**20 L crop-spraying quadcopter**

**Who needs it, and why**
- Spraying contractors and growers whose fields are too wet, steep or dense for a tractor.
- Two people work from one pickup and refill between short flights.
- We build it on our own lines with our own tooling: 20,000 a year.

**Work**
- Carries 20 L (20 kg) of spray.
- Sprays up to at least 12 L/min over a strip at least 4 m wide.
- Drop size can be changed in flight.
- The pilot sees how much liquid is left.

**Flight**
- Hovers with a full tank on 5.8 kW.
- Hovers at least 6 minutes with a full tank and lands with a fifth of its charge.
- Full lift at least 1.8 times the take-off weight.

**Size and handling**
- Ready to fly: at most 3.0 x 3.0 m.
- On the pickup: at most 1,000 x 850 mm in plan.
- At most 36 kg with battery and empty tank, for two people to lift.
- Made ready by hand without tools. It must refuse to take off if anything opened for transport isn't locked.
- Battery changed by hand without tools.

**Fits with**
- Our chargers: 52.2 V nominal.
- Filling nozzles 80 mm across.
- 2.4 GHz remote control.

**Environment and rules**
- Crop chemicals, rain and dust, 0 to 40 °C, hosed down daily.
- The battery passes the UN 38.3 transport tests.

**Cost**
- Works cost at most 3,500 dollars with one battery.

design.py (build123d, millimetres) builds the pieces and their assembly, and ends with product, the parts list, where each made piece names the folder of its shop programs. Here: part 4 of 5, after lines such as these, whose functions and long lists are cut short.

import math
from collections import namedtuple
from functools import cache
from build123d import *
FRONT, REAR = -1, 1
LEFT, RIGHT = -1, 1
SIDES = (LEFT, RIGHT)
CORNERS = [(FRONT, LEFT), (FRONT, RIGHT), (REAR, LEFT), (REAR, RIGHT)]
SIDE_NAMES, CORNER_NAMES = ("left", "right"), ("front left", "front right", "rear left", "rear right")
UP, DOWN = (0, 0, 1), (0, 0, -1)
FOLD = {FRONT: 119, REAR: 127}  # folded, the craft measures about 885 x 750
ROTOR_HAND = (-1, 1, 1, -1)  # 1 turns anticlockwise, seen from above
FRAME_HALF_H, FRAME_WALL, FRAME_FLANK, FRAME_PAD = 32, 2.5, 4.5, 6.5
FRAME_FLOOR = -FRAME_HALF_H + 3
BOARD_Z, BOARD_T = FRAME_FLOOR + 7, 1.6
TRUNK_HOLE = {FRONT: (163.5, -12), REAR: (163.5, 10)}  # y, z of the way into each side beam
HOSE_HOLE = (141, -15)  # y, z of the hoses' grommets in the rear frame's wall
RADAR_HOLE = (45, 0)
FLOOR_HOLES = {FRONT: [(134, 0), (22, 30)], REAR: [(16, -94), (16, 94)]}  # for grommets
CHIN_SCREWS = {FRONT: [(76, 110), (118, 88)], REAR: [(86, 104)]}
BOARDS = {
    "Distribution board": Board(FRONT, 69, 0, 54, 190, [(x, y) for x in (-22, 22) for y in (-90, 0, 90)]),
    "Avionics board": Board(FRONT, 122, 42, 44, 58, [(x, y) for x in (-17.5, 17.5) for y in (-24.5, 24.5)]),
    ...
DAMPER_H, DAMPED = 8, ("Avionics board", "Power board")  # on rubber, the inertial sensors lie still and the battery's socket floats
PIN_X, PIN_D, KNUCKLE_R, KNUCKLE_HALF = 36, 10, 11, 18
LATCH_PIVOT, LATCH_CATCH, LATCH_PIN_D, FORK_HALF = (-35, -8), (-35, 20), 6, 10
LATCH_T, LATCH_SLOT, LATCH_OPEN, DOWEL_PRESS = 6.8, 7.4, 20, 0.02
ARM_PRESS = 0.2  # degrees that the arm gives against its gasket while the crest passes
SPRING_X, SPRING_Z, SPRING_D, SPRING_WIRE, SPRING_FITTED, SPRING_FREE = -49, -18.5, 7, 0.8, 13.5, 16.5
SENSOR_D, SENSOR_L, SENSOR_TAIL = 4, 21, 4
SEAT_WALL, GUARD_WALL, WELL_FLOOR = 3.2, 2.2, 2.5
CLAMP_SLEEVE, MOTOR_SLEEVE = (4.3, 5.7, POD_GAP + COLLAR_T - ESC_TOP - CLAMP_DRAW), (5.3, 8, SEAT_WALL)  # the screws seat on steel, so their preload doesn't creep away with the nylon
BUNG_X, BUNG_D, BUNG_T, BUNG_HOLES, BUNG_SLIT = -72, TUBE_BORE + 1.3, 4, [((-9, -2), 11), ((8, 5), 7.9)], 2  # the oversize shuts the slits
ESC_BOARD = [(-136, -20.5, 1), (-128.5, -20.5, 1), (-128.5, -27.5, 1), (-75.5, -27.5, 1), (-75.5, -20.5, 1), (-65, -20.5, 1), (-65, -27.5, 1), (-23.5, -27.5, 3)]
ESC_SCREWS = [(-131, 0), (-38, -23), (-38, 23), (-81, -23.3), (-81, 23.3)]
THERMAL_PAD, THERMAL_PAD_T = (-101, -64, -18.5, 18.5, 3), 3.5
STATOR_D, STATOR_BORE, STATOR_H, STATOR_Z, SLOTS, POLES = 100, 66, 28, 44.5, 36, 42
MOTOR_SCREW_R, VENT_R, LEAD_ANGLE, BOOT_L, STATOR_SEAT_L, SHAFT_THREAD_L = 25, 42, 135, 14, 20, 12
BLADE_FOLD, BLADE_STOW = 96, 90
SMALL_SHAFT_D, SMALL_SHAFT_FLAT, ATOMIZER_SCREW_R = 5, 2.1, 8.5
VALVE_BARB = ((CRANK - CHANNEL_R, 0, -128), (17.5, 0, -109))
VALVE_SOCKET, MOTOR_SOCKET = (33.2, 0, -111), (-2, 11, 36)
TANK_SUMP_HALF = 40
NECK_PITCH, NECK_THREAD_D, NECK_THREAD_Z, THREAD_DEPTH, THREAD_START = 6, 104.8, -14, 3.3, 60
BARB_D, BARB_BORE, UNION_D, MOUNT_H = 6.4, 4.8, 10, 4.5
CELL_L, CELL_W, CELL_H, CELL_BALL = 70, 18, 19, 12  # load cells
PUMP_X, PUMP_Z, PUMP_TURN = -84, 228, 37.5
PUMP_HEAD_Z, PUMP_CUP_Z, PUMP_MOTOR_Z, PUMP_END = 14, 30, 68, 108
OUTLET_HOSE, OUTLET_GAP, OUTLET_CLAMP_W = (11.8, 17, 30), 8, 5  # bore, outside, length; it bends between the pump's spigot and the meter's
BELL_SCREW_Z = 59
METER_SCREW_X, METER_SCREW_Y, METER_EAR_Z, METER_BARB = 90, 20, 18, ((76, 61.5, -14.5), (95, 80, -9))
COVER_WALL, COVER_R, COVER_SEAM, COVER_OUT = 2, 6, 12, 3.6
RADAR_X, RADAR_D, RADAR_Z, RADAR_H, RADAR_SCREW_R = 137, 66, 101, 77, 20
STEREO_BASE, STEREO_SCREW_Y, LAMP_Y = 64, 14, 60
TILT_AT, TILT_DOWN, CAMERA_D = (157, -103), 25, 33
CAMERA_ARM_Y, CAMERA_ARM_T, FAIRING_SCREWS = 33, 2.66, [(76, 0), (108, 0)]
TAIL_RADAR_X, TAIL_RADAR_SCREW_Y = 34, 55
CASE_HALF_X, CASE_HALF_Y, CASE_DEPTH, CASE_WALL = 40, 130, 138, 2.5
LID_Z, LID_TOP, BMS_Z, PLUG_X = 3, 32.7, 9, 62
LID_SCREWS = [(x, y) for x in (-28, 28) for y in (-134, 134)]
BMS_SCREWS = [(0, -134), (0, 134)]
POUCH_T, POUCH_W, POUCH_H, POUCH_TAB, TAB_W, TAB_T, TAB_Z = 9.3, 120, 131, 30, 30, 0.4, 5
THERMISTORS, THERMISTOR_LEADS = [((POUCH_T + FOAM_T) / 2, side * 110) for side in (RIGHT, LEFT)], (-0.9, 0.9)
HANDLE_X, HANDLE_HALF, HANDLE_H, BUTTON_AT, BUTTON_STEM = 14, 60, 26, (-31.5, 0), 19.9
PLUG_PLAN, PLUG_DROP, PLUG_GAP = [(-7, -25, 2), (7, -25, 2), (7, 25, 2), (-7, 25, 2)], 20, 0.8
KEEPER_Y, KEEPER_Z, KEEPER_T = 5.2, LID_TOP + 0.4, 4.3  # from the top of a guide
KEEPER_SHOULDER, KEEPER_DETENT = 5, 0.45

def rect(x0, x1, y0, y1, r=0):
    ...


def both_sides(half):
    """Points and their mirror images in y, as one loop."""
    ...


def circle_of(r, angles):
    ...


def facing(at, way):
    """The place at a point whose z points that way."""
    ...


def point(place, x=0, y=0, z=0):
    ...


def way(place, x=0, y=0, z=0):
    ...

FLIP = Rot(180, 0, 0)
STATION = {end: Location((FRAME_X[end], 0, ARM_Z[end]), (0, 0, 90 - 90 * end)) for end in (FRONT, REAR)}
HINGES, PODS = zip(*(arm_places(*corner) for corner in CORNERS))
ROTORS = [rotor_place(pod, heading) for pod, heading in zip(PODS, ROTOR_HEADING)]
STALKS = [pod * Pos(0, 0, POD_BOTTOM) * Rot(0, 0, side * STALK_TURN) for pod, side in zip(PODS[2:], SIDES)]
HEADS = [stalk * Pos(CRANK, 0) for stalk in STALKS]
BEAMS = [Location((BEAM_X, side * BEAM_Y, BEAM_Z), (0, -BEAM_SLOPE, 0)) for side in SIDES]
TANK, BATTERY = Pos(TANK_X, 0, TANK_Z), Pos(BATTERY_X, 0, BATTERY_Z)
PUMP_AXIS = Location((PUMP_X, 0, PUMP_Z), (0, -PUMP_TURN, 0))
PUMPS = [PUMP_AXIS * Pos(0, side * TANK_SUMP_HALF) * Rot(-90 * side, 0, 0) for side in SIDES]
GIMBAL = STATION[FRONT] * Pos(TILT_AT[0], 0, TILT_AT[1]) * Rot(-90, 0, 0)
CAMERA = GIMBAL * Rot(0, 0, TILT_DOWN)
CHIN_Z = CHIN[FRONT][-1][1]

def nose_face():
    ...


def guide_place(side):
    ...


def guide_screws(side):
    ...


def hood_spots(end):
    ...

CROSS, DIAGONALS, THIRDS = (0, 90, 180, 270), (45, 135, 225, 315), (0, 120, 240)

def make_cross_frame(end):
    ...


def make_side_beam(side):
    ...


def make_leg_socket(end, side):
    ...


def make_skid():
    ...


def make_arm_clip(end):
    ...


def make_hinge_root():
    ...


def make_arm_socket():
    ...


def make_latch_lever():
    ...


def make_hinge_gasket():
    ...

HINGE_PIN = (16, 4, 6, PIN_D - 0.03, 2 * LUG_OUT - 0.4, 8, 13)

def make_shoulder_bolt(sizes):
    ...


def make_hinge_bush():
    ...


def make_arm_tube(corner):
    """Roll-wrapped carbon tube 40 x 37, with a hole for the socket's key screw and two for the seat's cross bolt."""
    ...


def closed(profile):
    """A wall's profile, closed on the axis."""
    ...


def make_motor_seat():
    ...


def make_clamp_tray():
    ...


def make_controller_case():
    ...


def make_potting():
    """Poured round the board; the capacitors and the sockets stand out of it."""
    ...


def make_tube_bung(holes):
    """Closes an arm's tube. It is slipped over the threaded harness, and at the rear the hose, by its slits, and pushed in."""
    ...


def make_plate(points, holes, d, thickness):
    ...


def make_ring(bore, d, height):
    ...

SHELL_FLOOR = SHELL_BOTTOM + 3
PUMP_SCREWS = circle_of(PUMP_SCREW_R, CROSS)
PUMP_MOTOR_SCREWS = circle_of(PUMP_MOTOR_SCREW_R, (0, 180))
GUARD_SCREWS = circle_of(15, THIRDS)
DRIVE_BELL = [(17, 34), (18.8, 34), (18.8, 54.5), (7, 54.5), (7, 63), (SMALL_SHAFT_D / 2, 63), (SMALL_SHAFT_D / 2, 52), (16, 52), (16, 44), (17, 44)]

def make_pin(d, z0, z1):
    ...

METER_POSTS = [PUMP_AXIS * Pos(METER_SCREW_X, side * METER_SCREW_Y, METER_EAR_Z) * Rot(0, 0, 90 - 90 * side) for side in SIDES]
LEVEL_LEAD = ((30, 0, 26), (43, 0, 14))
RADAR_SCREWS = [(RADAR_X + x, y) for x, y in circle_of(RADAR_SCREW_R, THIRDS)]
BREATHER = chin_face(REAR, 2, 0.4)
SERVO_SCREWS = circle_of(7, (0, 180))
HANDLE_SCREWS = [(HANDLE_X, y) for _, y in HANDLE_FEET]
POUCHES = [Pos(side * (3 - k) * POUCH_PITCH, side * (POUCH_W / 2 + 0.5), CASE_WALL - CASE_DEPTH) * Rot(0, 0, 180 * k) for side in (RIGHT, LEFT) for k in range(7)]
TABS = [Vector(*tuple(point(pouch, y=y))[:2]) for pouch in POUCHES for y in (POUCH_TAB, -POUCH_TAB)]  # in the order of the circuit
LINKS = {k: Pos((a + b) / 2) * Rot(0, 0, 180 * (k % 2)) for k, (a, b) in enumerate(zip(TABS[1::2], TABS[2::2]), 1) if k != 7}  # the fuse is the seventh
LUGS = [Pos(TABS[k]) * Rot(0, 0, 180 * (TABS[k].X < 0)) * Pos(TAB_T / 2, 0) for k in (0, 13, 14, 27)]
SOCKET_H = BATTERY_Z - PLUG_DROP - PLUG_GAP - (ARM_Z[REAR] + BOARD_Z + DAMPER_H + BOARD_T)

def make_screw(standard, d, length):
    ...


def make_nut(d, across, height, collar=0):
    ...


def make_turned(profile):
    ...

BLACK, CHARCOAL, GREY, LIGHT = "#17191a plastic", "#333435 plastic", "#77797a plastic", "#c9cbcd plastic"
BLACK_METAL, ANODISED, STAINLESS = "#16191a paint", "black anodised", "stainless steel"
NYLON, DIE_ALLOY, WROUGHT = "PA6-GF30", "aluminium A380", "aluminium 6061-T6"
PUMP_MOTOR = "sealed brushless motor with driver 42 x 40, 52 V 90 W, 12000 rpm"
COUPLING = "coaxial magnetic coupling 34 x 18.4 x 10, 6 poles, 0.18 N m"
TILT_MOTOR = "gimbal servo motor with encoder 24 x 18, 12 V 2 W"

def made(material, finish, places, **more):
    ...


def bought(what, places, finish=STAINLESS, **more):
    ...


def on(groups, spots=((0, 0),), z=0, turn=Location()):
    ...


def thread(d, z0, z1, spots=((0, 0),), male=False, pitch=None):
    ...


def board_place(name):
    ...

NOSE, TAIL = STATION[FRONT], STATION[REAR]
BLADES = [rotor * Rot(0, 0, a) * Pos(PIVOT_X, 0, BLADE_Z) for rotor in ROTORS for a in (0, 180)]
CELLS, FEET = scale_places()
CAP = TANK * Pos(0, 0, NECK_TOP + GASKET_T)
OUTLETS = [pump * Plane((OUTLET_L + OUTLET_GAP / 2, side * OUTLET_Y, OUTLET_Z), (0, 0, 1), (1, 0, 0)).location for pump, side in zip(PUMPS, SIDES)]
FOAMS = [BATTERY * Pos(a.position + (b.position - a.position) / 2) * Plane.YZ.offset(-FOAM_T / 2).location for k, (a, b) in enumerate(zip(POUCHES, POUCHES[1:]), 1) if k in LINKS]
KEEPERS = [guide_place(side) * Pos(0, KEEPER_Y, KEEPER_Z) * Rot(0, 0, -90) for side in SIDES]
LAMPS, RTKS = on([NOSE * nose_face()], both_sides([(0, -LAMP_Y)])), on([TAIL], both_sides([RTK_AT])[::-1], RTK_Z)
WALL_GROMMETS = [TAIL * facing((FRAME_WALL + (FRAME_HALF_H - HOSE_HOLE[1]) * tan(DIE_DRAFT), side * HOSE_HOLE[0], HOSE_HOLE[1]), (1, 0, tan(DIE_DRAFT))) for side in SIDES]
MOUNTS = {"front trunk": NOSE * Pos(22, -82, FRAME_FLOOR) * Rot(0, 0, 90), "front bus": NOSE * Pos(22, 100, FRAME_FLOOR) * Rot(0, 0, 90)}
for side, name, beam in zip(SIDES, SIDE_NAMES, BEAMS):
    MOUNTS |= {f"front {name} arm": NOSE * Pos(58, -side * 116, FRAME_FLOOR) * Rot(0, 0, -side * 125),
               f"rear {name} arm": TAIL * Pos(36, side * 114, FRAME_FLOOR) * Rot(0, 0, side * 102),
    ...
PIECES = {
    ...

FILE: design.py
    "Impeller magnet": bought(COUPLING, PUMPS, "nickel", material="magnet", grams=19),
    "Drive magnet": bought(COUPLING, on(PUMPS, z=DRIVE_BELL[0][1]), "nickel", material="magnet", grams=27),
    "Drive bell": made(WROUGHT, "aluminium", PUMPS),
    "Bell set screw": bought("ISO4026 M3x5", on(PUMPS, [(SMALL_SHAFT_FLAT + 5, 0)], BELL_SCREW_Z, Rot(0, 90, 0))),
    "Pump lantern": made(NYLON, BLACK, PUMPS),
    "Pump motor": bought(PUMP_MOTOR, PUMPS, BLACK_METAL, grams=210,
                         threads=thread(3, PUMP_MOTOR_Z, PUMP_MOTOR_Z + 7, PUMP_MOTOR_SCREWS) + thread(3, PUMP_END, PUMP_END - 7, GUARD_SCREWS)),
    "Pump shaft": bought(PUMP_MOTOR, PUMPS, grams=7),
    "Pump motor screw": bought("ISO7380 M3x8", on(PUMPS, PUMP_MOTOR_SCREWS, PUMP_MOTOR_Z - 2.5, FLIP)),
    "Pump screw": bought("ISO4762 M3x30", on(PUMPS, PUMP_SCREWS, PUMP_CUP_Z + 5.5)),
    "Left pump guard": made("PA6", CHARCOAL, [Pos(PUMP_X, -TANK_SUMP_HALF - PUMP_END, PUMP_Z)]),
    "Right pump guard": made("PA6", CHARCOAL, [Pos(PUMP_X, TANK_SUMP_HALF + PUMP_END, PUMP_Z)]),
    "Pump guard screw": bought("ISO7380 M3x8", on(PUMPS, GUARD_SCREWS, PUMP_END + 2)),
    "Outlet hose": bought("FKM hose 12 x 17, 30 long", on(OUTLETS, z=-OUTLET_HOSE[2] / 2), "black rubber", material="rubber FKM", grams=6),
    "Outlet clamp": bought("ear clamp 17, band 5", [hose * turn * Pos(0, 0, OUTLET_GAP / 2 + 5) for hose in OUTLETS for turn in (FLIP, Location())], grams=2),
    "Flow meter": bought("two-channel electromagnetic flow meter 5 V 50 mA, 0.3 to 12 L/min", [PUMP_AXIS], BLACK, material="PP", grams=230),
    "Meter post": made("HDPE", BLACK, METER_POSTS),
    "Meter screw": bought("TAPPING 3.5x13", on(METER_POSTS, z=-3, turn=FLIP)),
    "Distribution board": made("FR4", "green", [board_place("Distribution board")]),
    "Avionics board": made("FR4", "green", [board_place("Avionics board")]),
    "Radio board": made("FR4", "green", [board_place("Radio board")]),
    "Power board": made("FR4", "green", [board_place("Power board")]),
    "Spray board": made("FR4", "green", [board_place("Spray board")]),
    "Board damper": bought("rubber bobbin 8 x 8, M3 stud and M3 socket", [s for name in DAMPED for s in on([board_place(name)], BOARDS[name].screws, -DAMPER_H)], "black rubber",
                           material="rubber NR", grams=1.5, threads=thread(3, 0, -5, male=True) + thread(3, DAMPER_H, DAMPER_H - 5)),
    "Board screw": bought("ISO7380 M3x6", [s for name, board in BOARDS.items() for s in on([board_place(name)], board.screws, BOARD_T)]),
    "Floor grommet": bought("EPDM grommet 11 x 16 x 3", [s for end in STATION for s in on([STATION[end]], FLOOR_HOLES[end], FRAME_FLOOR)], "black rubber", material="rubber EPDM", grams=1),
    "Wall grommet": bought("EPDM grommet 11 x 16 x 3", WALL_GROMMETS, "black rubber", material="rubber EPDM", grams=1),
    "Trunk bush": bought("nylon cable bush 12.8 x 14.5 x 5", [STATION[end] * facing((5.2, side * y, z), (1, 0, 0)) for end, (y, z) in TRUNK_HOLE.items() for side in SIDES], BLACK, material="PA6",
                         grams=0.3),
    "Tie mount": bought("adhesive cable tie mount 13 x 13", list(MOUNTS.values()), BLACK, material="PA6", grams=0.4),
    "Nose hood": made("ASA", LIGHT, [NOSE]),
    "Tail hood": made("ASA", LIGHT, [TAIL]),
    "Nose chin": made("ASA", LIGHT, [NOSE]),
    "Tail chin": made("ASA", LIGHT, [TAIL]),
    "Tail breather": bought("snap-in breather vent 8 mm, with membrane", [TAIL * BREATHER], BLACK, material="TPE", grams=1),
    "Hood screw": bought("ISO7380 M4x10", [s for end in STATION for s in on([STATION[end]], hood_spots(end), FRAME_HALF_H + WELL_FLOOR)]),
    "Chin screw": bought("ISO7380 M4x8", [s for end in STATION for s in on([STATION[end]], both_sides(CHIN_SCREWS[end]), -FRAME_HALF_H - WELL_FLOOR, FLIP)]),
    "Radar cowl": made("ASA", "#22363b plastic", [NOSE]),
    "Nose radar": bought("phased-array radar 24 GHz, 12 V 10 W, CAN", [NOSE * Pos(RADAR_X, 0, RADAR_Z)], GREY, material="PC", grams=380, threads=thread(3, 0, 8, circle_of(RADAR_SCREW_R, THIRDS))),
    "Nose radar screw": bought("ISO7380 M3x10", on([NOSE], RADAR_SCREWS, RADAR_Z - 2 * COVER_WALL, FLIP)),
    "Tail radar": bought("rear and downward radar 24 GHz, 12 V 4 W, CAN", [TAIL * Pos(TAIL_RADAR_X, 0, -FRAME_HALF_H)], CHARCOAL, material="PC", grams=260),
    "Tail radar screw": bought("ISO7380 M4x10", on([TAIL], both_sides([(TAIL_RADAR_X, TAIL_RADAR_SCREW_Y)]), -FRAME_HALF_H - 4, FLIP)),
    "Stereo camera": bought("stereo depth camera 12 V 3 W, CAN", [NOSE * nose_face()], BLACK, material="PC", grams=55, threads=thread(3, -COVER_WALL, -9, both_sides([(0, STEREO_SCREW_Y)]))),
    "Stereo screw": bought("ISO7380 M3x8", on([NOSE * nose_face()], both_sides([(0, STEREO_SCREW_Y)]))),
    "Headlamp": bought("LED spot lamp 12 V 1.5 W, stud M10 x 1", LAMPS, "aluminium", material=WROUGHT, grams=12, threads=thread(10, 0, -9, male=True, pitch=1)),
    "Lamp nut": bought("ISO4035 M10x1", on(LAMPS, z=-COVER_WALL, turn=FLIP)),
    "RTK aerial": bought("RTK helix aerial with receiver 12 V 1 W, CAN, stud M10 x 1", RTKS, GREY, material="ASA", grams=35, threads=thread(10, 0, -9, male=True, pitch=1)),
    "RTK nut": bought("ISO4035 M10x1", on(RTKS, z=-COVER_WALL, turn=FLIP)),
    "Camera arm": made("aluminium 5052-H32", ANODISED, [NOSE]),
    "Camera fairing": made("ASA", CHARCOAL, [NOSE]),
    "Fairing screw": bought("TAPPING 3.5x13", on([NOSE], FAIRING_SCREWS, CHIN_Z - CAMERA_ARM_T - WELL_FLOOR, FLIP)),
    "Tilt servo": bought(TILT_MOTOR, [GIMBAL], BLACK_METAL, grams=18, threads=thread(3, CAMERA_ARM_Y, CAMERA_ARM_Y - 7.5, SERVO_SCREWS)),
    "Tilt shaft": bought(TILT_MOTOR, [CAMERA], BLACK_METAL, grams=8),
    "Servo screw": bought("ISO7380 M3x8", on([GIMBAL], SERVO_SCREWS, CAMERA_ARM_Y + CAMERA_ARM_T)),
    "Pilot camera": bought("sealed USB video camera with H.264 encoder, 5 V 2 W", [CAMERA], CHARCOAL, material=WROUGHT, grams=35,
                           threads=[{"male": False, "d": 3, "pitch": 0.5, "from": [SMALL_SHAFT_FLAT, 0, 12], "to": [CAMERA_D / 2, 0, 12]}]),
    "Camera set screw": bought("ISO4026 M3x8", on([CAMERA], [(SMALL_SHAFT_FLAT + 8, 0)], 12, Rot(0, 90, 0))),
    "Battery guide": made(NYLON, BLACK, [guide_place(side) for side in SIDES]),
    "Guide screw": bought("ISO7380 M4x8", guide_screws(LEFT) + guide_screws(RIGHT)),
    "Battery socket": bought("board connector 60 V 180 A (400 A for 30 s), male, 2 guide pins, 6 power and 4 signal blade terminals", [BATTERY * Pos(PLUG_X, 0, -PLUG_DROP - PLUG_GAP - SOCKET_H)], BLACK, material="PBT-GF30 V0", grams=70),
    "Socket boot": made("silicone", "black rubber", [TAIL]),
    "Battery plug": bought("board connector 60 V 180 A (400 A for 30 s), female, 6 power and 4 signal spring terminals", [BATTERY * Pos(PLUG_X, 0)], BLACK, material="PBT-GF30 V0", grams=55),
    "Battery case": made("PC-ABS V0", CHARCOAL, [BATTERY]),
    "Pouch cell": bought("lithium polymer pouch cell 3.73 V 15.5 Ah", [BATTERY * pouch for pouch in POUCHES], "aluminium", grams=405),
    "Cell foam": made("foam", "black rubber", FOAMS),
    "Cell link": made("copper", "copper", [BATTERY * link for link in LINKS.values()]),
    "Pack lug": made("copper", "copper", [BATTERY * lug for lug in LUGS]),
    "Battery board": made("FR4", "green", [BATTERY * Pos(0, 0, BMS_Z)]),
    "Pack fuse": bought("battery fuse 300 A 80 V with weld tags", [BATTERY * Pos(TABS[13].X + TAB_T / 2, 0)], "nickel", material="copper", grams=17),
    "Cell thermistor": bought("film thermistor 10k NTC, 3.8 x 38", on([BATTERY], THERMISTORS), "#c8862a plastic", material="PET", grams=0.1),
    "Battery board screw": bought("TAPPING 2.9x8", on([BATTERY], BMS_SCREWS, BMS_Z + BOARD_T)),
    "Battery lid": made("PC-ABS V0", BLACK, [BATTERY]),
    "Lid screw": bought("TAPPING 3.5x16", on([BATTERY], LID_SCREWS, 0, FLIP)),
    "Battery handle": made(NYLON, CHARCOAL, [BATTERY * Pos(HANDLE_X, 0, LID_TOP)]),
    "Handle screw": bought("TAPPING 3.5x16", on([BATTERY], HANDLE_SCREWS, LID_TOP - CASE_WALL, FLIP)),
    "Power button": made("silicone", "clear", on([BATTERY], [BUTTON_AT], LID_TOP)),
    "Battery keeper": made(NYLON, BLACK, KEEPERS),
    "Keeper insert": bought("INSERT M4x8", KEEPERS, "brass"),
    "Keeper washer": bought("light wave spring washer 5.7 x 8.5, 0.15 thick, free height 1.4, 15 N at 0.7", on(KEEPERS, z=KEEPER_T), grams=0.1, flexible=True),
    "Keeper screw": bought("slotted shoulder screw M4 x 5 (DIN 923)", KEEPERS, grams=2.4, threads=thread(4, 0, -6, male=True)),
}


# Wiring
#
# Rails
#   VBAT        52.2 V from the cells, through their 300 A fuse and the battery board's switch; 120 A in a loaded hover, 350 A for seconds.
#               Power board, trunk, distribution board; each arm has an 80 A fuse under its socket.
#   VSPRAY      52.2 V, 9 A from the power board's 12 A fuse, to the spray board; there 2.5 A fuses feed the pumps and 3.5 A fuses the discs.
#   +12V        1 A converters: on the spray board (tail radar, RTK: 0.5 A), on the distribution board (stereo camera, lamps, tilt servo: 0.7 A),
#               and on each speed controller (gate drivers). +12V_RADAR feeds the nose radar alone, +12V_VALVES the valves (0.7 A).
#   +5V         1 A converters: on the distribution board, behind a fuse of its own (avionics and radio only: 0.5 A), and on the spray board (flow meter).
#   +5V_AUX     1 A converter on the distribution board, for what lies out in the wet (camera, lock sensors, level probe: 0.5 A).
# Motors and sensors
#   Rotor motors        speed controller under each, by three AWG12 leads with bullet plugs; AWG10 pair from an XT90 socket to bullet plugs;
#                       throttle pulse and CAN (500 kbit/s) in a screened cable of two twisted pairs
#   Pumps               drivers in the motors; supply, pulse and tacho from the spray board J4, J5, in the tank harnesses
#   Discs and valves    drivers in the motors, low-side switches for the valves; spray board J2, J3, in the rear arm harnesses
#   Tilt servo          driver and encoder in the servo; distribution board J15, in the gimbal harness
#   Arm lock sensors    distribution board J7, J8; power board J7, J8 and the signal trunk. Two in series at each hinge:
#                       arming needs the arm home and its lever past centre
#   Scales              HX711 on the distribution board (J11) and the spray board (J6, J7)
#   Radars, stereo, RTK CAN: distribution board J13, J14; spray board J11, J8, J9
#   Stop                the battery's button, or the remote; either opens the battery board's switch or stops the controllers. The valves shut without power.

PACK_VOLTS, PACK_AMPS, ARM_AMPS, PHASE_AMPS, SPRAY_AMPS = 52.2, 125, 28, 36, 9
TRUNK_TERMINALS = [(-11, -13), (-11, -31)]
PINOUTS = {
    "supply": "GND VBAT", "arm": "GND VARM#", "motor": "U V W", "throttle": "GND PWM# CANH CANL", "controller": "SIGNAL_GND PWM CANH CANL", "lock": "GND +5V_AUX LOCK#", "aerial": "AERIAL# GND",
    "trunk": "GND +5V_AUX CANH CANL PWM3 PWM4 LOCK3 LOCK4", "avionics": "GND +5V CANH CANL PWM1 PWM2 PWM3 PWM4 +5V_AUX", "radio": "GND +5V LINK_TX LINK_RX +5V_AUX",
    "camera": "GND +5V_AUX USB_DM USB_DP", "sensor": "GND +12V CANH CANL", "radar": "GND +12V_RADAR CANH CANL", "lamp": "LAMPS +12V",
    "scale": "GND +3V3 SCALE#_P SCALE#_N", "level": "GND +5V_AUX LEVEL", "spray": "GND VSPRAY CANH CANL", "meter": "GND +5V FLOW1 FLOW2",
    "pump": "GND VPUMP# PUMP#_PWM PUMP#_FG", "atomizer": "GND VDISC# DISC#_PWM DISC#_FG +12V_VALVES VALVE#",
}
# GH plugs of one size on a board carry the same supply: the 12 V bus units alone have six ways and the scales five, the last ones left empty
PLUG_WAYS = {"sensor": 6, "radar": 6, "scale": 5}
BOARDS_IN, ARMS_ON = f"Board screw-{len(PIECES['Board screw']['places'])}", "Latch pin-4"
GOLD_BULLET = {"by": "bullet", "mm2": 6, "amps": 70}  # 4 mm gold-plated bullet connectors with solder cups for AWG10
COLOURS = ("black", "red", "yellow", "green", "white", "blue", "orange", "grey", "violet")


def pinout(kind, number=""):
    return PINOUTS[kind].replace("#", str(number)).split()


def nets_between(a, number, b):
    """The nets between two sockets that name them differently."""
    return [near if near == far else f"{near}>{far}" for near, far in zip(pinout(a, number), pinout(b))]


def wires(nets, a, b, size="AWG26", amps=0.05, first=1):
    """Pin to pin between two ends; the first two wires carry the supply."""
    return [[net, f"{a}.{first + k}", f"{b}.{k + 1}", f"{size} silicone {COLOURS[first + k - 1]}", amps if k < 2 or net in ("W", "+5V_AUX") else 0.05] for k, net in enumerate(nets)]


def board_end(board, ref, copy=1, **more):
    return {"board": f"{board} board-{copy}", "ref": f"J{ref}", "keyed": "by the reach of its branch and a numbered sleeve", **more}


def unit_end(copy, by, at, out, row=None, **more):
    """An end on a bought unit, in that unit's coordinates."""
    place = place_of(copy)
    return {"on": copy, "by": by, "at": point(place, *at), "out": way(place, *out), **({"row": way(place, *row)} if row else {}), **more}


def stub_end(copy, by, root, tip, **more):
    return unit_end(copy, by, tip, Vector(tip) - Vector(root), **more)


def tie(mount, bundle):
    return {"tie": f"Tie mount-{list(MOUNTS).index(mount) + 1}", "at": point(MOUNTS[mount], z=MOUNT_H + bundle / 2 + 0.2), "along": way(MOUNTS[mount], x=1)}


def bung(k, hole):
    copy = names("Front bung, Rear bung")[k]
    place = place_of(copy)
    return {"by": copy, "at": point(place, *BUNG_HOLES[hole][0], BUNG_T / 2), "along": way(place, z=1), "after": copy}


def via(place, *points, side=1):
    return [point(place, x, side * y, z) for x, y, z in points]


def lead(name, after, a, b, run, nets, cover="twisted", **wire):
    """A harness of one run."""
    return {"name": name, "after": after, "ends": {"a": a, "b": b}, "runs": [{"via": ["a", *run, "b"], "cover": cover}], "wires": wires(nets, "a", "b", **wire)}


def arm_harness(k):
    (end, side), s, pod = CORNERS[k], k % 2, PODS[k]
    board, station, y = "Distribution" if end == FRONT else "Power", STATION[end], side * end
    ends = {"power": board_end(board, 3 + s, out=way(station, y=y)), "signal": board_end(board, 5 + s),
            "supply": board_end("Controller", 1, k + 1, **GOLD_BULLET, out=way(pod, z=1), keyed="plus is a pin, minus a socket"), "control": board_end("Controller", 3, k + 1)}
    holds = {"root": tie(f"{CORNER_NAMES[k]} arm", 11), "tip": bung(k, 0)}
    inside = via(station, (34, 144, -6), (29, 164, 0), side=y) if end == FRONT else via(station, (25, 145, -9), (23, 165, -5), side=y)
    runs = [["power", 69 if end == FRONT else 50, "root"], ["signal", 86, *via(station, (64, 76, 2) if end == FRONT else (30, 76, 8), side=y), "root"],
            {"via": ["root", 675 if end == FRONT else 745, *inside, *via(HINGES[k], (0, 0, 0), (0, 0, 70)), "tip"], "cover": "braid"},
            ["tip", 56, *via(pod, (-36, -15, -8)), "supply"], ["tip", 62, *via(pod, (-36, -5, -10)), "control"]]
    found = wires(nets_between("arm", k + 1, "supply"), "power", "supply", "AWG10", ARM_AMPS)
    cores = [[net, str(n), str(n), COLOURS[n - 1], 0.05] for n, net in enumerate(nets_between("throttle", k + 1, "controller"), 1)]
    cables = [{"kind": "4x0.08 screened twisted-pair robot cable", "d": 3.2, "from": "signal", "to": "control", "cores": cores}]
    if end == FRONT:
        ends |= {"radio": board_end("Radio", 3 + s, exit=way(NOSE, x=side)), "aerial": unit_end(f"Aerial-{k + 1}", "SMA", (0, 0, 4), UP)}
        runs += [["radio", (225, 135)[s], *via(NOSE, *([(101, -60, -8), (97, -40, 10), (96, 10, 14), (82, 72, 6)], [(140, -66, -10), (130, -82, -2), (90, -84, 0)])[s]), "root"],
                 ["tip", 180, *via(pod, (-30, -4, 4), (14, -14, 6), (22, 4, -14), (2, 2, -30)), "aerial"]]
        cables += [{"kind": "RG178 coax", "d": 1.8, "from": "radio", "to": "aerial", "amps": 0.1}]
    else:
        stalk = STALKS[s]
        ends |= {"spray": board_end("Spray", 2 + s), "disc": unit_end(f"Atomizer motor-{s + 1}", "JST XH 4", MOTOR_SOCKET, UP, (1, 0, 0)),
                 "valve": unit_end(f"Spray valve-{s + 1}", "JST PH 2", VALVE_SOCKET, (-1, 0, 0), (0, 1, 0))}
        holds["fork"] = {"at": point(stalk, 9, 5, -55), "along": way(stalk, z=1)}
        runs += [["spray", 90, *via(TAIL, (66, 68, 8), (48, 88, -2), side=y), "root"], {"via": ["tip", 225, *via(pod, (-30, -6, -2), (10, -8, -6), (16, -6, -36)), *via(stalk, (4, 5, 0)), "fork"], "cover": "twisted"},
                 ["fork", 110, *via(stalk, (14, 9, -100), (27, 10.5, -128), (37, 11, -137)), "disc"], ["fork", 65, *via(stalk, (19, 2, -90), (25, 0, -106)), "valve"]]
        nets = pinout("atomizer", s + 1)
        found += wires(nets[:4], "spray", "disc", "AWG24", 2.5) + wires(nets[4:], "spray", "valve", amps=0.33, first=5)
    return {"name": f"{CORNER_NAMES[k].capitalize()} arm", "after": ARMS_ON, "ends": ends, "holds": holds, "runs": runs, "wires": found, "cables": cables}


def motor_leads(k):
    (x, y), = circle_of(VENT_R, [LEAD_ANGLE])
    stator = unit_end(f"Stator-{k + 1}", "lead", (x, y, -BOOT_L), DOWN, pins={str(n): point(PODS[k], x + dx, y + dy, STATOR_Z - BOOT_L) for n, (dx, dy) in enumerate(circle_of(2.7, THIRDS), 1)})
    return {"name": f"{CORNER_NAMES[k].capitalize()} motor", "after": f"Clamp screw-{4 * k + 4}", "ends": {"a": board_end("Controller", 2, k + 1, **GOLD_BULLET, out=way(PODS[k], z=1)), "b": stator},
            "runs": [["a", 58, "b"]], "wires": wires(pinout("motor"), "a", "b", "AWG12", PHASE_AMPS)}


def trunks():
    def through_beam(side):
        (front_y, front_z), (rear_y, rear_z) = TRUNK_HOLE[FRONT], TRUNK_HOLE[REAR]
        return [*via(TAIL, (20, 140, 16), (12, rear_y - 3, rear_z + 1), (-10, rear_y, rear_z - 1), side=side), *via(NOSE, (-10, front_y, front_z + 1), (12, front_y - 3, front_z), (20, 140, -14), side=-side)]

    power = {"name": "Power trunk", "after": BOARDS_IN, "holds": {"tie": tie("front trunk", 10.6)},
             "ends": {"source": board_end("Power", 2, out=UP), "minus": board_end("Distribution", 1, by="ring M5", out=way(NOSE, -1, -0.3)), "plus": board_end("Distribution", 2, by="ring M5", out=way(NOSE, -1, -0.7))},
             "runs": [["source", 740, *via(TAIL, (17, 54, 12), (18, 75, 19)), *through_beam(RIGHT), "tie"], ["tie", 75, *via(NOSE, (25, -35, -13)), "minus"], ["tie", 50, "plus"]],
             "wires": [["GND", "source.1", "minus.1", "AWG8 silicone black", 2 * ARM_AMPS + 1], ["VBAT", "source.2", "plus.1", "AWG8 silicone red", 2 * ARM_AMPS + 1]]}
    bus = lead("Signal trunk", BOARDS_IN, board_end("Power", 9), board_end("Distribution", 9),
               [755, *via(TAIL, (14, -60, 12), (16, -85, 18)), *through_beam(LEFT), "tie", 75, *via(NOSE, (28, 76, -8), (42, 63, 0))], pinout("trunk"))
    return [power, {**bus, "holds": {"tie": tie("front bus", 3.8)}}]


def lock_lead(k):
    """The arm's sensor feeds the lever's, which gives the signal."""
    (end, side), s = CORNERS[k], k % 2
    station, y, (_, supply, signal) = STATION[end], side * end, pinout("lock", k + 1)
    start, fork = via(station, *([(48, 84, 2), (44, 112, 10)] if end == FRONT else [(24, 78, 8), (34, 112, 6)]), side=y)
    ends = {"plug": board_end("Distribution" if end == FRONT else "Power", 7 + s, fitted_in_place=True),
            **{name: unit_end(f"Lock sensor-{2 * k + n}", "lead", (0, 0, -SENSOR_TAIL), DOWN) for n, name in ((1, "arm"), (2, "lever"))}}
    links = [("GND", "plug.1", "arm.1"), ("GND", "plug.1", "lever.1"), (supply, "plug.2", "arm.2"), ("HOME", "arm.3", "lever.2"), (signal, "plug.3", "lever.3")]
    return {"name": f"{CORNER_NAMES[k].capitalize()} lock", "after": ARMS_ON, "ends": ends, "holds": {"fork": {"at": fork, "along": way(station, y=1)}},
            "runs": [{"via": run, "cover": "twisted"} for run in (["plug", 55, start, "fork"], ["fork", 60, *via(station, (37, 148, 6), side=y), "arm"], ["fork", 36, "lever"])],
            "wires": [[net, a, b, f"AWG30 silicone {COLOURS[int(a[-1]) - 1]}", 0.02] for net, a, b in links]}


def tank_harness(s):
    side, name, pump, meter = SIDES[s], SIDE_NAMES[s], f"Pump motor-{s + 1}", SIDES[s] == LEFT
    ends = {"pump plug": board_end("Spray", 4 + s, fitted_in_place=True), "scale plug": board_end("Spray", 6 + s),
            "pump": unit_end(pump, "M8 4", (21, 0, PUMP_END - 12), (1, 0, 0)), "scale": unit_end(f"Rear load cell-{s + 1}", "lead", (31, -side * CELL_W / 2, 11), (0, -side, 0), (1, 0, 0))}
    runs = [["pump plug", 70, *via(TAIL, (90, 82, 4), (88, 98, -8), side=side), "in"], ["scale plug", 70, *via(TAIL, (104, 82, -2), (92, 100, -14), side=side), "in"],
            {"via": ["in", 210, *via(TAIL, (42, 99, -4), (22, 95, -8), (16, 94, -30), (8, 100, -48), (-3, 128, -48), (-16, 156, -46), side=side), "out"], "cover": "braid"},
            {"via": ["out", 160, *via(Location(), (90, 158, 348), (60, 141, 334), side=side), "guard", 60, "pump"], "cover": "sleeve"},
            {"via": ["out", 115, *via(Location(), (104, 158, 352), (92, 149, 368), (91, 147, 408), side=side), "scale"], "cover": "sleeve"}]
    found = wires(pinout("pump", s + 1), "pump plug", "pump", amps=1.75) + wires(pinout("scale", s + 2), "scale plug", "scale", "AWG30", 0.01)
    if meter:
        ends |= {"meter plug": board_end("Spray", 10), "meter": unit_end("Flow meter-1", "M5 4", (METER_BARB[0][0] + 8, -42, METER_BARB[0][2]), (1, 0, 0))}
        runs += [["meter plug", 85, *via(TAIL, (99, -72, 4), (96, -94, -6)), "in"], {"via": ["guard", 150, *via(Location(), (-14, -128, 280), (12, -104, 266), (30, -66, 280)), "meter"], "cover": "sleeve"}]
        found += wires(pinout("meter"), "meter plug", "meter", "AWG30")
    return {"name": f"{name.capitalize()} tank", "after": "@tank", "ends": ends, "holds": {"in": tie(f"rear {name} leads", 4.6), "out": tie(f"{name} leads", 4.6), "guard": tie(f"{name} pump", 4)},
            "runs": runs, "wires": found}

def hose(s):
    side, (y, z) = SIDES[s], HOSE_HOLE
    ends = {"meter": stub_end("Flow meter-1", "fitting", *((p[0], side * p[1], p[2]) for p in METER_BARB), after="@tank"), "valve": stub_end(f"Spray valve-{s + 1}", "fitting", *VALVE_BARB, after=f"@atomizer {s + 1}")}
    run = ["meter", 190, *via(Location(), (32, 122, 322), (75, 140, 360), side=side), "tie", 798, *via(TAIL, (0, y, z), (22, y + 11, z + 8), side=side), *via(HINGES[2 + s], (-6, 0, -10), (-6, 0, 70)),
           "tip", 245, *via(PODS[2 + s], (-18, 4, -2), (0, 0, -45)), *via(STALKS[s], (0, -4, -20), (4, -2, -78)), "valve"]
    return {"name": f"{SIDE_NAMES[s].capitalize()} hose", "after": ARMS_ON, "ends": ends, "holds": {"tie": tie(f"{SIDE_NAMES[s]} hose", 8), "tip": bung(2 + s, 1)}, "runs": [run],
            "cables": [{"kind": "black PU hose 8x6", "d": 8, "from": "meter", "to": "valve"}]}


def harnesses():
    found = [*trunks(), *(make(k) for make in (motor_leads, arm_harness, lock_lead) for k in range(4)), *(make(s) for make in (tank_harness, hose) for s in range(2)),
             lead("Spray supply", BOARDS_IN, board_end("Power", 10), board_end("Spray", 1), [70, *via(TAIL, (60, 0, 16))], pinout("spray"), size="AWG16", amps=SPRAY_AMPS),
             lead("Avionics", BOARDS_IN, board_end("Distribution", 10), board_end("Avionics", 1), [60, *via(NOSE, (106, 66, 12))], pinout("avionics"), amps=0.9),
             lead("Radio", BOARDS_IN, board_end("Avionics", 2), board_end("Radio", 1), [70, *via(NOSE, (118, 0, 12))], pinout("radio"), amps=0.75),
             lead("Tail radar", BOARDS_IN, board_end("Spray", 11), unit_end("Tail radar-1", "lead", (RADAR_HOLE[0] - TAIL_RADAR_X, 0, 0), UP, (0, 1, 0)),
                  [65, *via(TAIL, (67, 14, -2), (61, 5, -18), (55, 1, -25.5))], pinout("sensor"), size="AWG28", amps=0.33),
             lead("Front scale", BOARDS_IN, board_end("Distribution", 11), unit_end("Front load cell-1", "lead", (12, 0, 0), DOWN, (1, 0, 0)),
                  [150, *via(NOSE, (36, 24, -2), (23, 28, -16), (21, 28, -36), (4, 18, -44), (-18, -4, -28))], pinout("scale", 1), "sleeve", size="AWG30", amps=0.01),
             lead("Level", "@tank", board_end("Distribution", 12), stub_end("Level sensor-1", "M5 3", *LEVEL_LEAD),
                  [120, *via(NOSE, (36, 36, -2), (23, 32, -16), (21, 32, -38), (0, 31, -52))], pinout("level"), "sleeve", size="AWG28", amps=0.01),
             lead("Nose radar", "@chin", board_end("Distribution", 13), unit_end("Nose radar-1", "lead", (0, 0, 0), DOWN, (0, 1, 0)),
                  [220, *via(NOSE, (70, 0, 20), (50, 0, 50), (85, 0, 62), (122, 0, 48), (137, 0, 72))], pinout("radar"), amps=0.85),
             lead("Stereo camera", "@chin", board_end("Distribution", 14), unit_end("Stereo camera-1", "lead", (0, -20, -COVER_WALL - 15), DOWN, (0, 1, 0)),
                  [150, *via(NOSE, (100, -55, 18), (130, -35, 37), (152, -24, 37), (166, -20, 18))], pinout("sensor"), size="AWG28", amps=0.25),
             lead("Tilt servo", "@chin", board_end("Distribution", 15), unit_end("Tilt servo-1", "lead", (-12, 0, 25), (-1, 0, 0), UP),
                  [235, *via(NOSE, (98, -66, 12), (122, -22, 14), (134, 1, -10), (134, 2, -32), (130, 3, -70), (130, 14, -92))], pinout("sensor"), "sleeve", size="AWG30", amps=0.17),
             lead("Pilot camera", "@chin", board_end("Radio", 2), unit_end("Pilot camera-1", "lead", (0, 0, -17), DOWN, (1, 0, 0)),
                  [175, *via(NOSE, (138, -20, 0), (135, -4, -10), (134, -2, -32), (130, -3, -70), (134, -22, -88), (150, -32, -101))], pinout("camera"), size="AWG30", amps=0.4)]
    for s, (side, name) in enumerate(zip(SIDES, SIDE_NAMES)):
        found += [lead(f"{name.capitalize()} lamp", "@chin", board_end("Distribution", 16 + s), unit_end(f"Headlamp-{2 - s}", "lead", (0, 0, -9), DOWN, (0, 1, 0)),
                       [160, *via(NOSE, (92, 86, 16), (128, 72, 37), (152, 64, 37), (170, 60, 16), side=-side)], pinout("lamp"), amps=0.13),
                  lead(f"{name.capitalize()} RTK", "@chin", board_end("Spray", 8 + s), unit_end(f"RTK aerial-{s + 1}", "lead", (0, 0, -9), DOWN, (1, 0, 0)),
                       [185, *via(TAIL, (88, 40, 20), (92, 62, 42), (72, 100, 26), (50, 124, 34), side=side)], pinout("sensor"), size="AWG28", amps=0.09)]
    return found


def copies(piece, shape):
    return [place * shape for place in PIECES[piece]["places"]]


def names(pieces, unit=0, of=1):
    """The copies of these pieces that belong to one of several like units."""
    counts = {piece: len(PIECES[piece]["places"]) // of for piece in pieces.split(", ")}
    return [f"{piece}-{unit * count + k + 1}" for piece, count in counts.items() for k in range(count)]


def place_of(copy):
    piece, _, number = copy.rpartition("-")
    return PIECES[piece]["places"][int(number) - 1]


def put(pieces, unit=0, of=1, side=UP, travel=50):
    """Steps that bring copies in along a direction of their own; those that come the same way share a step."""
    steps = {}
    for copy in names(pieces, unit, of):
        steps.setdefault((copy.rpartition("-")[0], tuple(round(v, 5) for v in way(place_of(copy), *side))), []).append(copy)
    return [{"put": together, "from": direction, "travel": travel} for (_, direction), together in steps.items()]


def put_unit(pieces, unit=0, of=1, side=UP, travel=60):
    together = names(pieces, unit, of)
    return [{"put": together, "from": way(place_of(together[0]), *side), "travel": travel}]


def built_aside(name, steps, direction, travel=100, **more):
    return [{"group": name, "steps": steps}, {"put": ["@" + name], "from": direction, "travel": travel, **more}]


def mounts():
    """Each tie mount, and the copy that it is stuck to."""
    kinds = {"leads": "beam", "hose": "beam", "pump": "pump guard"}
    return [(mount, f"{first.capitalize()} {kinds.get(second, 'frame')}-1") for mount, (first, second, *_) in zip(names("Tie mount"), map(str.split, MOUNTS))]


def stick_mounts(*holders):
    return [{"put": [mount], "from": way(place_of(mount), z=1), "travel": 10} for mount, holder in mounts() if holder[:-2].endswith(holders)]


def blade_copy(k):
    return f"Anticlockwise blade-{k - 1}" if ROTOR_HAND[k // 2] > 0 else f"Clockwise blade-{k % 4 + 1}"


def frame_steps():
    steps = [{"put": ["Front frame-1"]}, *put("Left beam, Right beam", side=(1, 0, 0)), {"put": ["Rear frame-1"], "from": way(BEAMS[0], x=1), "travel": 60}]
    steps += put("Beam screw, Floor grommet") + put("Wall grommet, Trunk bush", travel=10) + stick_mounts("frame", "beam")
    for s, side in enumerate(SIDE_NAMES):
        gear = [*put("Skid", s, 2), *put(f"Front {side} leg socket, Rear {side} leg socket", side=DOWN, travel=60), *put("Leg bolt, Leg nut", s, 4), *put("Leg bolt, Leg nut", s + 2, 4)]
        steps += built_aside(f"{side} skid", gear, DOWN)
    steps += put("Leg screw") + put("Front arm clip, Rear arm clip", side=(1, 0, 0)) + put("Clip screw") + put("Battery guide", side=(0, 1, 0))
    steps += put("Guide screw, Keeper insert, Front load cell, Rear load cell, Front cell screw, Rear cell screw") + put("Tail radar", side=DOWN) + put("Tail radar screw")
    steps += put("Board damper", travel=70) + [{"group": "power board", "steps": put("Power board, Battery socket, Socket boot")}, {"put": ["@power board"], "path": [(6, 0, 2), (0, 0, 100)]}]
    return steps + put("Distribution board, Avionics board, Radio board, Spray board, Board screw", travel=70)


def motor_steps(k):
    steps = put("Motor base", k, 4) + put_unit("Bearing outer, Bearing inner", 2 * k + 1, 8, DOWN) + put("Bearing spacer, Shaft spacer", k, 4, DOWN) + put_unit("Bearing outer, Bearing inner", 2 * k, 8, DOWN)
    bell = put("Magnet ring, Motor bell, Motor shaft, Motor fan, Fan screw", k, 4, travel=70)
    return steps + put("Stator", k, 4) + built_aside(f"{CORNER_NAMES[k]} bell", bell, way(PODS[k], z=1)) + put("Shaft washer, Shaft screw", k, 4)


def arm_steps(k):
    corner, out, up = CORNER_NAMES[k], way(HINGES[k], z=1), way(PODS[k], z=1)
    root = put("Hinge root, Hinge bush, Lock sensor, Hinge gasket", k, 4)
    controller = put("Controller case, Status lens, Thermal pad, Controller board, Controller screw", k, 4) + [{"put": names("Controller potting", k, 4), "in_place": "poured"}]
    arm = put(f"{corner.capitalize()} tube") + put("Arm socket", k, 4, DOWN, 70) + put("Key screw, Catch pin, Motor seat", k, 4)
    arm += built_aside(f"{corner} motor", motor_steps(k), up) + put("Motor sleeve, Motor washer, Motor screw", k, 4) + put("Clamp tray", k, 4, DOWN)
    arm += put("Cross bolt, Cross washer, Cross nut", k, 4, travel=65)
    arm += built_aside(f"{corner} controller", controller, -up) + put("Clamp sleeve, Clamp washer, Clamp screw", k, 4)
    steps = built_aside(f"{corner} root", root, out) + put("Root screw", k, 4) + built_aside(f"{corner} arm", arm, out)
    steps += put("Hinge pin, Pin washer, Pin nut", k, 4, travel=65)
    return steps + put("Latch spring", k, 4) + put("Latch lever", k, 4, (-1, 0, 0.2), 35) + put("Latch pin", k, 4, travel=25)


def bung_steps():
    """The bungs go in from the open pods, after the harnesses and hoses."""
    return [{"put": [copy], "path": [way(pod, x=1) * 65, way(pod, z=-1) * 90]} for copy, pod in zip(names("Front bung, Rear bung"), PODS)]


def atomizer_steps(s):
    head = put("Atomizer shell", s, 2) + put("Shaft seal", s, 2, DOWN) + put_unit("Atomizer motor, Atomizer shaft", s, 2, travel=80) + put("Atomizer screw, Valve seal, Spray valve", s, 2)
    head += built_aside(f"disc {s + 1}", put("Spray disc, Disc cover", s, 2), way(HEADS[s], z=-1)) + put("Disc nut", s, 2)
    steps = put("Stalk body", s, 2, DOWN) + put("Stalk flange screw", 3 * s + 2, 6, travel=20) + built_aside(f"atomizer {s + 1}", head, way(HEADS[s], y=1))
    steps += put("Stalk cover", s, 2, (0, 1, 0)) + put("Stalk screw", s, 2)
    return steps + put("Stalk flange screw", 3 * s, 6, travel=20) + put("Stalk flange screw", 3 * s + 1, 6, travel=20)


def cover_steps():
    face = way(NOSE * nose_face(), z=1)
    gimbal = put("Camera arm") + put_unit("Tilt servo, Tilt shaft", side=DOWN) + put("Servo screw") + put("Pilot camera", side=DOWN) + put("Camera set screw")
    chin = put("Nose chin, Headlamp") + [{"put": [copy], "path": [face * -12, (0, 0, 60)]} for copy in names("Lamp nut, Stereo camera")] + put("Stereo screw")
    chin += built_aside("gimbal", gimbal, DOWN) + put("Camera fairing", side=DOWN) + put("Fairing screw")
    steps = built_aside("chin", chin, DOWN) + [{"group": "tail chin", "steps": put("Tail chin, Tail breather")}, {"put": ["@tail chin"], "path": [(0, 0, -8), (100, 0, 0)]}] + put("Chin screw")
    steps += built_aside("nose hood", put("Nose hood, Radar cowl, Nose radar, Nose radar screw", travel=100), UP)
    return steps + built_aside("tail hood", put("Tail hood, RTK aerial, RTK nut", travel=70), UP) + put("Hood screw")


def tank_steps():
    steps = put("Tank") + [{"put": [foot], "from": way(cell, z=-1), "travel": 15} for foot, cell in zip(names("Tank foot"), CELLS)]
    steps += put("Pump flange, Pump insert, Drain boss, Drain seal, Drain plug, Sensor grommet, Level sensor") + put("Meter post", side=DOWN)
    steps += put("Inlet seal, Left pump head, Right pump head, Cup seal")
    for s, pump in enumerate(PUMPS):
        rotor = built_aside(f"impeller {s + 1}", put("Impeller bush, Impeller magnet, Impeller", s, 2), way(pump, z=1))
        wet = put("Pump spindle", s, 2) + put("Thrust washer", 2 * s, 4) + rotor + put("Thrust washer", 2 * s + 1, 4) + put("Pump cup", s, 2)
        dry = put("Pump lantern", s, 2) + put_unit("Pump motor, Pump shaft", s, 2) + put("Pump motor screw", s, 2) + put("Drive bell, Drive magnet", s, 2, DOWN) + put("Bell set screw", s, 2)
        steps += wet + built_aside(f"pump drive {s + 1}", dry, way(pump, z=1))
        steps += built_aside(f"outlet {s + 1}", put("Outlet hose, Outlet clamp", s, 2), way(pump, x=1), 20) + [{"put": [f"Strainer-{s + 1}"], "path": [way(pump, z=-1) * 12, (0, 0, 340)]}]
    steps += put("Pump screw") + put("Flow meter", side=(1, 0, 0)) + put("Meter screw")
    for side, name in zip(SIDES, SIDE_NAMES):
        guard = f"{name.capitalize()} pump guard"
        steps += built_aside(guard.lower(), put(guard) + stick_mounts(guard), (0, side, 0), 90)
    cap = put("Filler cap, Cap vent") + put("Cap gasket", side=DOWN)
    return built_aside("tank", steps + put("Pump guard screw"), UP, 320) + put("Foot clip", side=(0, -1, 0), travel=32) + built_aside("cap", cap, UP, 24, lead=NECK_PITCH, at=CAP.position)


def rotor_steps(k):
    up = way(PODS[k], z=1)
    steps = put("Blade hub", k, 4)
    for b in (2 * k, 2 * k + 1):
        blade = built_aside(f"blade {b + 1}", put("Blade bush", b, 8) + [{"put": [blade_copy(b)], "from": up, "travel": 50}], up, 50)
        steps += put("Blade washer", 2 * b, 16) + blade + put("Blade washer", 2 * b + 1, 16)
    return built_aside(f"{CORNER_NAMES[k]} blades", steps + put("Blade spring, Clamp plate, Blade bolt", k, 4), up) + put("Hub screw", k, 4)


def battery_steps():
    """The cells are stacked and their links welded on the bench; then the block goes into the case."""
    stacks = []
    for s, side in enumerate(SIDES):
        layers = sorted(names("Pouch cell, Cell foam", s, 2), key=lambda copy: side * place_of(copy).position.X)
        stacks += built_aside(f"stack {s + 1}", [{"put": [copy], "from": (side, 0, 0), "travel": 20} for copy in layers], UP, 160)
    steps = put("Battery case") + built_aside("cell block", stacks + put("Cell link, Pack lug, Pack fuse"), UP, 160)
    steps += built_aside("battery board", put("Battery board, Battery plug, Cell thermistor", side=DOWN), UP) + put("Battery board screw")
    steps += built_aside("lid", put("Battery lid, Battery handle, Handle screw, Power button"), UP) + put("Lid screw", travel=20)
    return built_aside("battery", steps, UP, 240) + put("Battery keeper, Keeper washer, Keeper screw")


def bodies():
    groups = {"frame": ["Front frame-1"]}
    for k, corner in enumerate(CORNER_NAMES):
        groups[f"{corner} arm"] = names(f"{corner.capitalize()} tube") + names(
            "Arm socket, Key screw, Catch pin, Hinge pin, Pin washer, Pin nut, Motor seat, Clamp tray, Clamp screw, Controller case, Thermal pad, Controller board, Controller screw, "
            "Clamp sleeve, Clamp washer, Cross bolt, Cross washer, Cross nut, Controller potting, Motor sleeve, "
            "Status lens, Motor guard, Guard screw, Motor base, Motor screw, Motor washer, Stator, Bearing outer, Bearing spacer", k, 4) + names(
            "Front bung, Aerial, Aerial screw" if k < 2 else "Rear bung, Stalk cover, Stalk body, Stalk screw, Stalk flange screw, Spray valve, Valve seal, Atomizer shell, Atomizer motor, Shaft seal, Atomizer screw", k % 2, 2)
        groups[f"{corner} latch"] = names("Latch lever", k, 4)
        groups[f"{corner} rotor"] = names("Motor bell, Magnet ring, Bearing inner, Shaft spacer, Motor shaft, Shaft washer, Shaft screw, Motor fan, Fan screw, Blade hub, Clamp plate, Hub screw, Blade washer, Blade spring, Blade bolt", k, 4)
        groups.update({f"{corner} blade {b + 1}": [blade_copy(2 * k + b), *names("Blade bush", 2 * k + b, 8)] for b in range(2)})
    for s, side in enumerate(SIDE_NAMES):
        groups[f"{side} disc"] = names("Atomizer shaft, Spray disc, Disc cover, Disc nut", s, 2)
        groups[f"{side} pump"] = names("Pump shaft, Drive bell, Bell set screw, Drive magnet, Impeller, Impeller bush, Impeller magnet", s, 2)
        groups[f"{side} keeper"] = names("Battery keeper", s, 2)
    return {**groups, "camera": names("Tilt shaft, Pilot camera, Camera set screw"), "cap": names("Filler cap, Cap gasket, Cap vent"),
            "battery": names("Battery case, Battery plug, Pouch cell, Cell foam, Cell link, Pack lug, Pack fuse, Cell thermistor, Battery board, Battery board screw, "
                             "Battery lid, Lid screw, Battery handle, Handle screw, Power button")}


def joins():
    pairs = [(fitting, "Tank-1", "weld") for fitting in names("Tank foot, Pump flange, Drain boss, Meter post")]  # hot-plate welds
    pairs += [(foot, cell, "rests") for foot, cell in zip(names("Tank foot"), names("Front load cell, Rear load cell"))]
    pairs += [(copy, "Battery case-1", "glue") for copy in names("Pouch cell, Battery lid")]  # silicone beds the cells and seals the lid's seam
    pairs += [(f"{piece}-{n}", f"Pouch cell-{cell}", how) for n, k in enumerate(LINKS, 1) for cell in (k, k + 1) for piece, how in (("Cell link", "weld"), ("Cell foam", "glue"))]
    pairs += [(lug, *holder) for lug, cell in zip(names("Pack lug"), (1, 7, 8, 14)) for holder in ((f"Pouch cell-{cell}", "weld"), ("Battery board-1", "solder"))]
    pairs += [("Pack fuse-1", f"Pouch cell-{cell}", "weld") for cell in (7, 8)]
    pairs += [(hose, spigot, "clamp") for hose, head in zip(names("Outlet hose"), names("Left pump head, Right pump head")) for spigot in (head, "Flow meter-1")]
    pairs += [(copy, f"{corner.capitalize()} tube-1", how) for pieces, how in (("Arm socket", "glue"), ("Front bung, Rear bung", "press")) for copy, corner in zip(names(pieces), CORNER_NAMES)]
    pairs += [(beam, frame, "glue") for beam in names("Left beam, Right beam") for frame in names("Front frame, Rear frame")]  # epoxy fills the play round the tongues
    pairs += [(copy, f"{end} frame-1", how) for k, end in enumerate(("Front", "Rear")) for piece, how in (("Floor grommet", "snap"), ("Trunk bush", "glue")) for copy in names(piece, k, 2)]
    pairs += [(mount, holder, "glue") for mount, holder in mounts()]
    pairs += [(blade_copy(b), bush, "overmould") for b, bush in enumerate(names("Blade bush"))]
    # The disc's cover is welded by ultrasound, the inserts are set hot, the thermal pad is self-adhesive, and the cap's gasket is stretched over its spigot
    for piece, holder, how in (
            ("Hinge bush", "Hinge root", "press"), ("Latch pin", "Hinge root", "press"), ("Lock sensor", "Hinge root", "glue"), ("Catch pin", "Arm socket", "press"),
            ("Status lens", "Controller case", "glue"), ("Thermal pad", "Controller case", "glue"), ("Stator", "Motor base", "glue"), ("Bearing outer", "Motor base", "glue"),
            ("Bearing inner", "Motor shaft", "press"), ("Magnet ring", "Motor bell", "glue"), ("Motor shaft", "Motor bell", "press"), ("Shaft seal", "Atomizer shell", "press"),
            ("Disc cover", "Spray disc", "weld"), ("Impeller", "Impeller magnet", "overmould"), ("Impeller", "Impeller bush", "overmould"), ("Hinge gasket", "Hinge root", "glue"),
            ("Controller potting", "Controller case", "glue"), ("Foot clip", "Tank foot", "snap"), ("Strainer", "Pump flange", "snap"), ("Pump insert", "Pump flange", "press"),
            ("Drive magnet", "Drive bell", "glue"), ("Outlet clamp", "Outlet hose", "crimp"), ("Socket boot", "Battery socket", "press"), ("Cell link", "Battery board", "solder"), ("Cap vent", "Filler cap", "snap"),
            ("Cap gasket", "Filler cap", "press"), ("Sensor grommet", "Tank", "snap"), ("Level sensor", "Sensor grommet", "press"), ("Battery socket", "Power board", "solder"),
            ("Battery plug", "Battery board", "solder"), ("Cell thermistor", "Battery board", "solder"), ("Power button", "Battery lid", "snap"), ("Keeper insert", "Battery guide", "press"), ("Wall grommet", "Rear frame", "snap"),
            ("Tail breather", "Tail chin", "snap")):
        holders = names(holder)
        pairs += [(copy, held, how) for k, held in enumerate(holders) for copy in names(piece, k, len(holders))]
    return pairs


def joint(name, on_body, place, kind="hinge", **more):
    return {"name": name, "type": kind, "on": on_body, "moves": name, "at": place.position, "axis": way(place, z=1), **more}


def stowed(k):
    """The settings that let an arm fold: latch open, blades together and turned toward the hinge."""
    corner = CORNER_NAMES[k]
    turn = (PODS[k].inverse() * ROTORS[k]).orientation.Z
    return {f"{corner} latch": LATCH_OPEN, f"{corner} blade 1": BLADE_STOW, f"{corner} blade 2": -BLADE_STOW, f"{corner} rotor": round((90 - turn) * ROTOR_HAND[k])}


def joints():
    found = []
    for k, (corner, (end, _)) in enumerate(zip(CORNER_NAMES, CORNERS)):
        first = stowed(k) if end == FRONT else {**stowed(k - 2), f"{CORNER_NAMES[k - 2]} arm": FOLD[FRONT], **stowed(k)}
        found += [joint(f"{corner} latch", "frame", HINGES[k] * facing((LATCH_PIVOT[0], 0, LATCH_PIVOT[1]), (0, -1, 0)), range=[0, LATCH_OPEN], after={f"{corner} arm": -ARM_PRESS}),
                  joint(f"{corner} arm", "frame", HINGES[k] * facing((PIN_X, 0, 0), (0, 1, 0)), range=[-ARM_PRESS, FOLD[end]], after=first, holds_by=names("Latch lever, Catch pin", k, 4)),
                  joint(f"{corner} rotor", f"{corner} arm", PODS[k] * facing((0, 0, STATOR_Z), (0, 0, ROTOR_HAND[k])))]
        found += [joint(f"{corner} blade {b % 2 + 1}", f"{corner} rotor", BLADES[b], range=[-BLADE_FOLD, BLADE_FOLD], holds_by=[f"Blade washer-{2 * b + 2}", blade_copy(b)]) for b in (2 * k, 2 * k + 1)]
    for s, side in enumerate(SIDE_NAMES):
        found += [joint(f"{side} disc", f"rear {side} arm", HEADS[s] * Pos(0, 0, SHELL_FLOOR)), joint(f"{side} pump", "frame", PUMPS[s] * facing((0, 0, PUMP_MOTOR_Z), (0, 0, -SIDES[s]))),
                  joint(f"{side} keeper", "frame", KEEPERS[s], "turn-slide", range={"slide": [0, KEEPER_DETENT]}, after={f"{side} keeper.slide": KEEPER_DETENT},
                        holds_by=names("Keeper washer, Battery keeper", s, 2))]
    return found + [joint("camera", "frame", CAMERA * Pos(0, 0, 24), range=[-30 - TILT_DOWN, 60 - TILT_DOWN]),
                    joint("cap", "frame", CAP, "screw", pitch=NECK_PITCH, range=[0, 1080], comes_out=True),
                    joint("battery", "frame", BATTERY, "slide", range=[0, 230], comes_out=True, after={"left keeper.turn": 180, "right keeper.turn": 180}, holds_by="hand")]


def drives():
    """A rotor lifts 128 N at 1720 rpm and 6.8 N m, and 263 N at its peak torque. A pump gives up to 8.6 L/min.
    A disc flings 1.5 L/min at 13000 rpm (fine drops), 4 L/min at 10000 and 8 L/min at 5700 (coarse)."""
    found = [{"joint": f"{corner} rotor", "by": names("Stator, Magnet ring", k, 4), "rated": 8, "peak": 14, "speed": 3080 * 6} for k, corner in enumerate(CORNER_NAMES)]
    for s, side in enumerate(SIDE_NAMES):
        found += [{"joint": f"{side} disc", "by": names("Atomizer motor, Atomizer shaft", s, 2), "rated": 0.1, "peak": 0.2, "speed": 16000 * 6},
                  {"joint": f"{side} pump", "by": names("Pump motor, Pump shaft", s, 2), "rated": 0.06, "peak": 0.12, "speed": 12000 * 6}]
    return found + [{"joint": "camera", "by": names("Tilt servo, Tilt shaft"), "rated": 0.03, "peak": 0.05, "speed": 120}]


def running(turns, spraying):
    """Joint values after so many turns of the rotors, and of the pumps and discs."""
    return {**{f"{corner} rotor": 360 * turns for corner in CORNER_NAMES}, **{f"{side} {unit}": 360 * spraying for side in SIDE_NAMES for unit in ("pump", "disc")}}


def show():
    parked = {name: value + 360 * 7 * name.endswith("rotor") for k in range(4) for name, value in stowed(k).items()}
    return [{"move": {**running(2, 0), "camera": -45}, "seconds": 1.2, "steady": True}, {"light": True, "seconds": 0.2},
            {"move": {**running(6, 9), "camera": 30}, "seconds": 2, "steady": True},
            {"move": {name: value for name, value in parked.items() if "rotor" in name}, "seconds": 0.8},
            {"move": {f"{corner} arm": -ARM_PRESS for corner in CORNER_NAMES}, "seconds": 0.2},
            {"move": {name: value for name, value in parked.items() if "rotor" not in name}, "seconds": 0.8},
            *({"move": {f"{name} {side} arm": FOLD[end] for side in SIDE_NAMES}, "seconds": 1.2} for end, name in ((FRONT, "front"), (REAR, "rear")))]


if __name__ == "__main__":
    assembly = Compound(children=[
        *copies("Front frame", make_cross_frame(FRONT)),  # Front frame
        *copies("Rear frame", make_cross_frame(REAR)),  # Rear frame
        *copies("Left beam", make_side_beam(LEFT)),  # Left beam
        *copies("Right beam", make_side_beam(RIGHT)),  # Right beam
        *copies("Beam screw", make_screw("ISO7380", 6, 12)),  # Beam screw
        *copies("Front left leg socket", make_leg_socket(FRONT, LEFT)),  # Front left leg socket
        *copies("Front right leg socket", make_leg_socket(FRONT, RIGHT)),  # Front right leg socket
        *copies("Rear left leg socket", make_leg_socket(REAR, LEFT)),  # Rear left leg socket
        *copies("Rear right leg socket", make_leg_socket(REAR, RIGHT)),  # Rear right leg socket
        *copies("Skid", make_skid()),  # Skid
        *copies("Leg screw", make_screw("ISO4762", 6, 16)),  # Leg screw
        *copies("Leg bolt", make_screw("ISO7380", 5, 35)),  # Leg bolt
        *copies("Leg nut", make_nut(5, 8, 4.7, 6.2)),  # Leg nut
        *copies("Front arm clip", make_arm_clip(FRONT)),  # Front arm clip
        *copies("Rear arm clip", make_arm_clip(REAR)),  # Rear arm clip
        *copies("Clip screw", make_screw("ISO7380", 4, 10)),  # Clip screw
        *copies("Hinge root", make_hinge_root()),  # Hinge root
        *copies("Root screw", make_screw("ISO4762", 5, 12)),  # Root screw
        *copies("Hinge gasket", make_hinge_gasket()),  # Hinge gasket
        *copies("Hinge bush", make_hinge_bush()),  # Hinge bush
        *copies("Hinge pin", make_shoulder_bolt(HINGE_PIN)),  # Hinge pin
        *copies("Pin washer", make_ring(8.4, 16, 1.6)),  # Pin washer
        *copies("Pin nut", make_nut(8, 13, 6.8, 9.2)),  # Pin nut
        *copies("Latch lever", make_latch_lever()),  # Latch lever
        *copies("Latch pin", make_pin(LATCH_PIN_D, 0, 2 * FORK_HALF)),  # Latch pin
        *copies("Catch pin", make_pin(LATCH_PIN_D, 0, 2 * FORK_HALF)),  # Catch pin
        *copies("Latch spring", make_ring(SPRING_D - 2 * SPRING_WIRE, SPRING_D, SPRING_FITTED)),  # Latch spring
        *copies("Lock sensor", make_turned(closed([(1, -SENSOR_TAIL), (1, 0), (SENSOR_D / 2, 0), (SENSOR_D / 2, SENSOR_L)]))),  # Lock sensor
        *copies("Arm socket", make_arm_socket()),  # Arm socket
        *copies("Key screw", make_screw("ISO4026", 5, 8)),  # Key screw
        *copies("Front left tube", make_arm_tube(0)),  # Front left tube
        *copies("Front right tube", make_arm_tube(1)),  # Front right tube
        *copies("Rear left tube", make_arm_tube(2)),  # Rear left tube
        *copies("Rear right tube", make_arm_tube(3)),  # Rear right tube
        *copies("Front bung", make_tube_bung(1)),  # Front bung
        *copies("Rear bung", make_tube_bung(2)),  # Rear bung
        *copies("Motor seat", make_motor_seat()),  # Motor seat
        *copies("Clamp tray", make_clamp_tray()),  # Clamp tray
        *copies("Clamp screw", make_screw("ISO4762", 4, 40)),  # Clamp screw
        *copies("Clamp washer", make_ring(4.3, 8, 0.5)),  # Clamp washer
        *copies("Clamp sleeve", make_ring(*CLAMP_SLEEVE)),  # Clamp sleeve
        *copies("Cross bolt", make_screw("ISO7380", 5, 60)),  # Cross bolt
        *copies("Cross washer", make_ring(5.3, 10, 1)),  # Cross washer
        *copies("Cross nut", make_nut(5, 8, 4.7, 6.2)),  # Cross nut
        *copies("Controller case", make_controller_case()),  # Controller case
        *copies("Thermal pad", make_plate(rect(*THERMAL_PAD), [], 0, THERMAL_PAD_T)),  # Thermal pad
        *copies("Controller board", make_plate(both_sides(ESC_BOARD), ESC_SCREWS, 3.2, BOARD_T)),  # Controller board
        *copies("Controller screw", make_screw("ISO7380", 3, 6)),  # Controller screw
        *copies("Controller potting", make_potting()),  # Controller potting
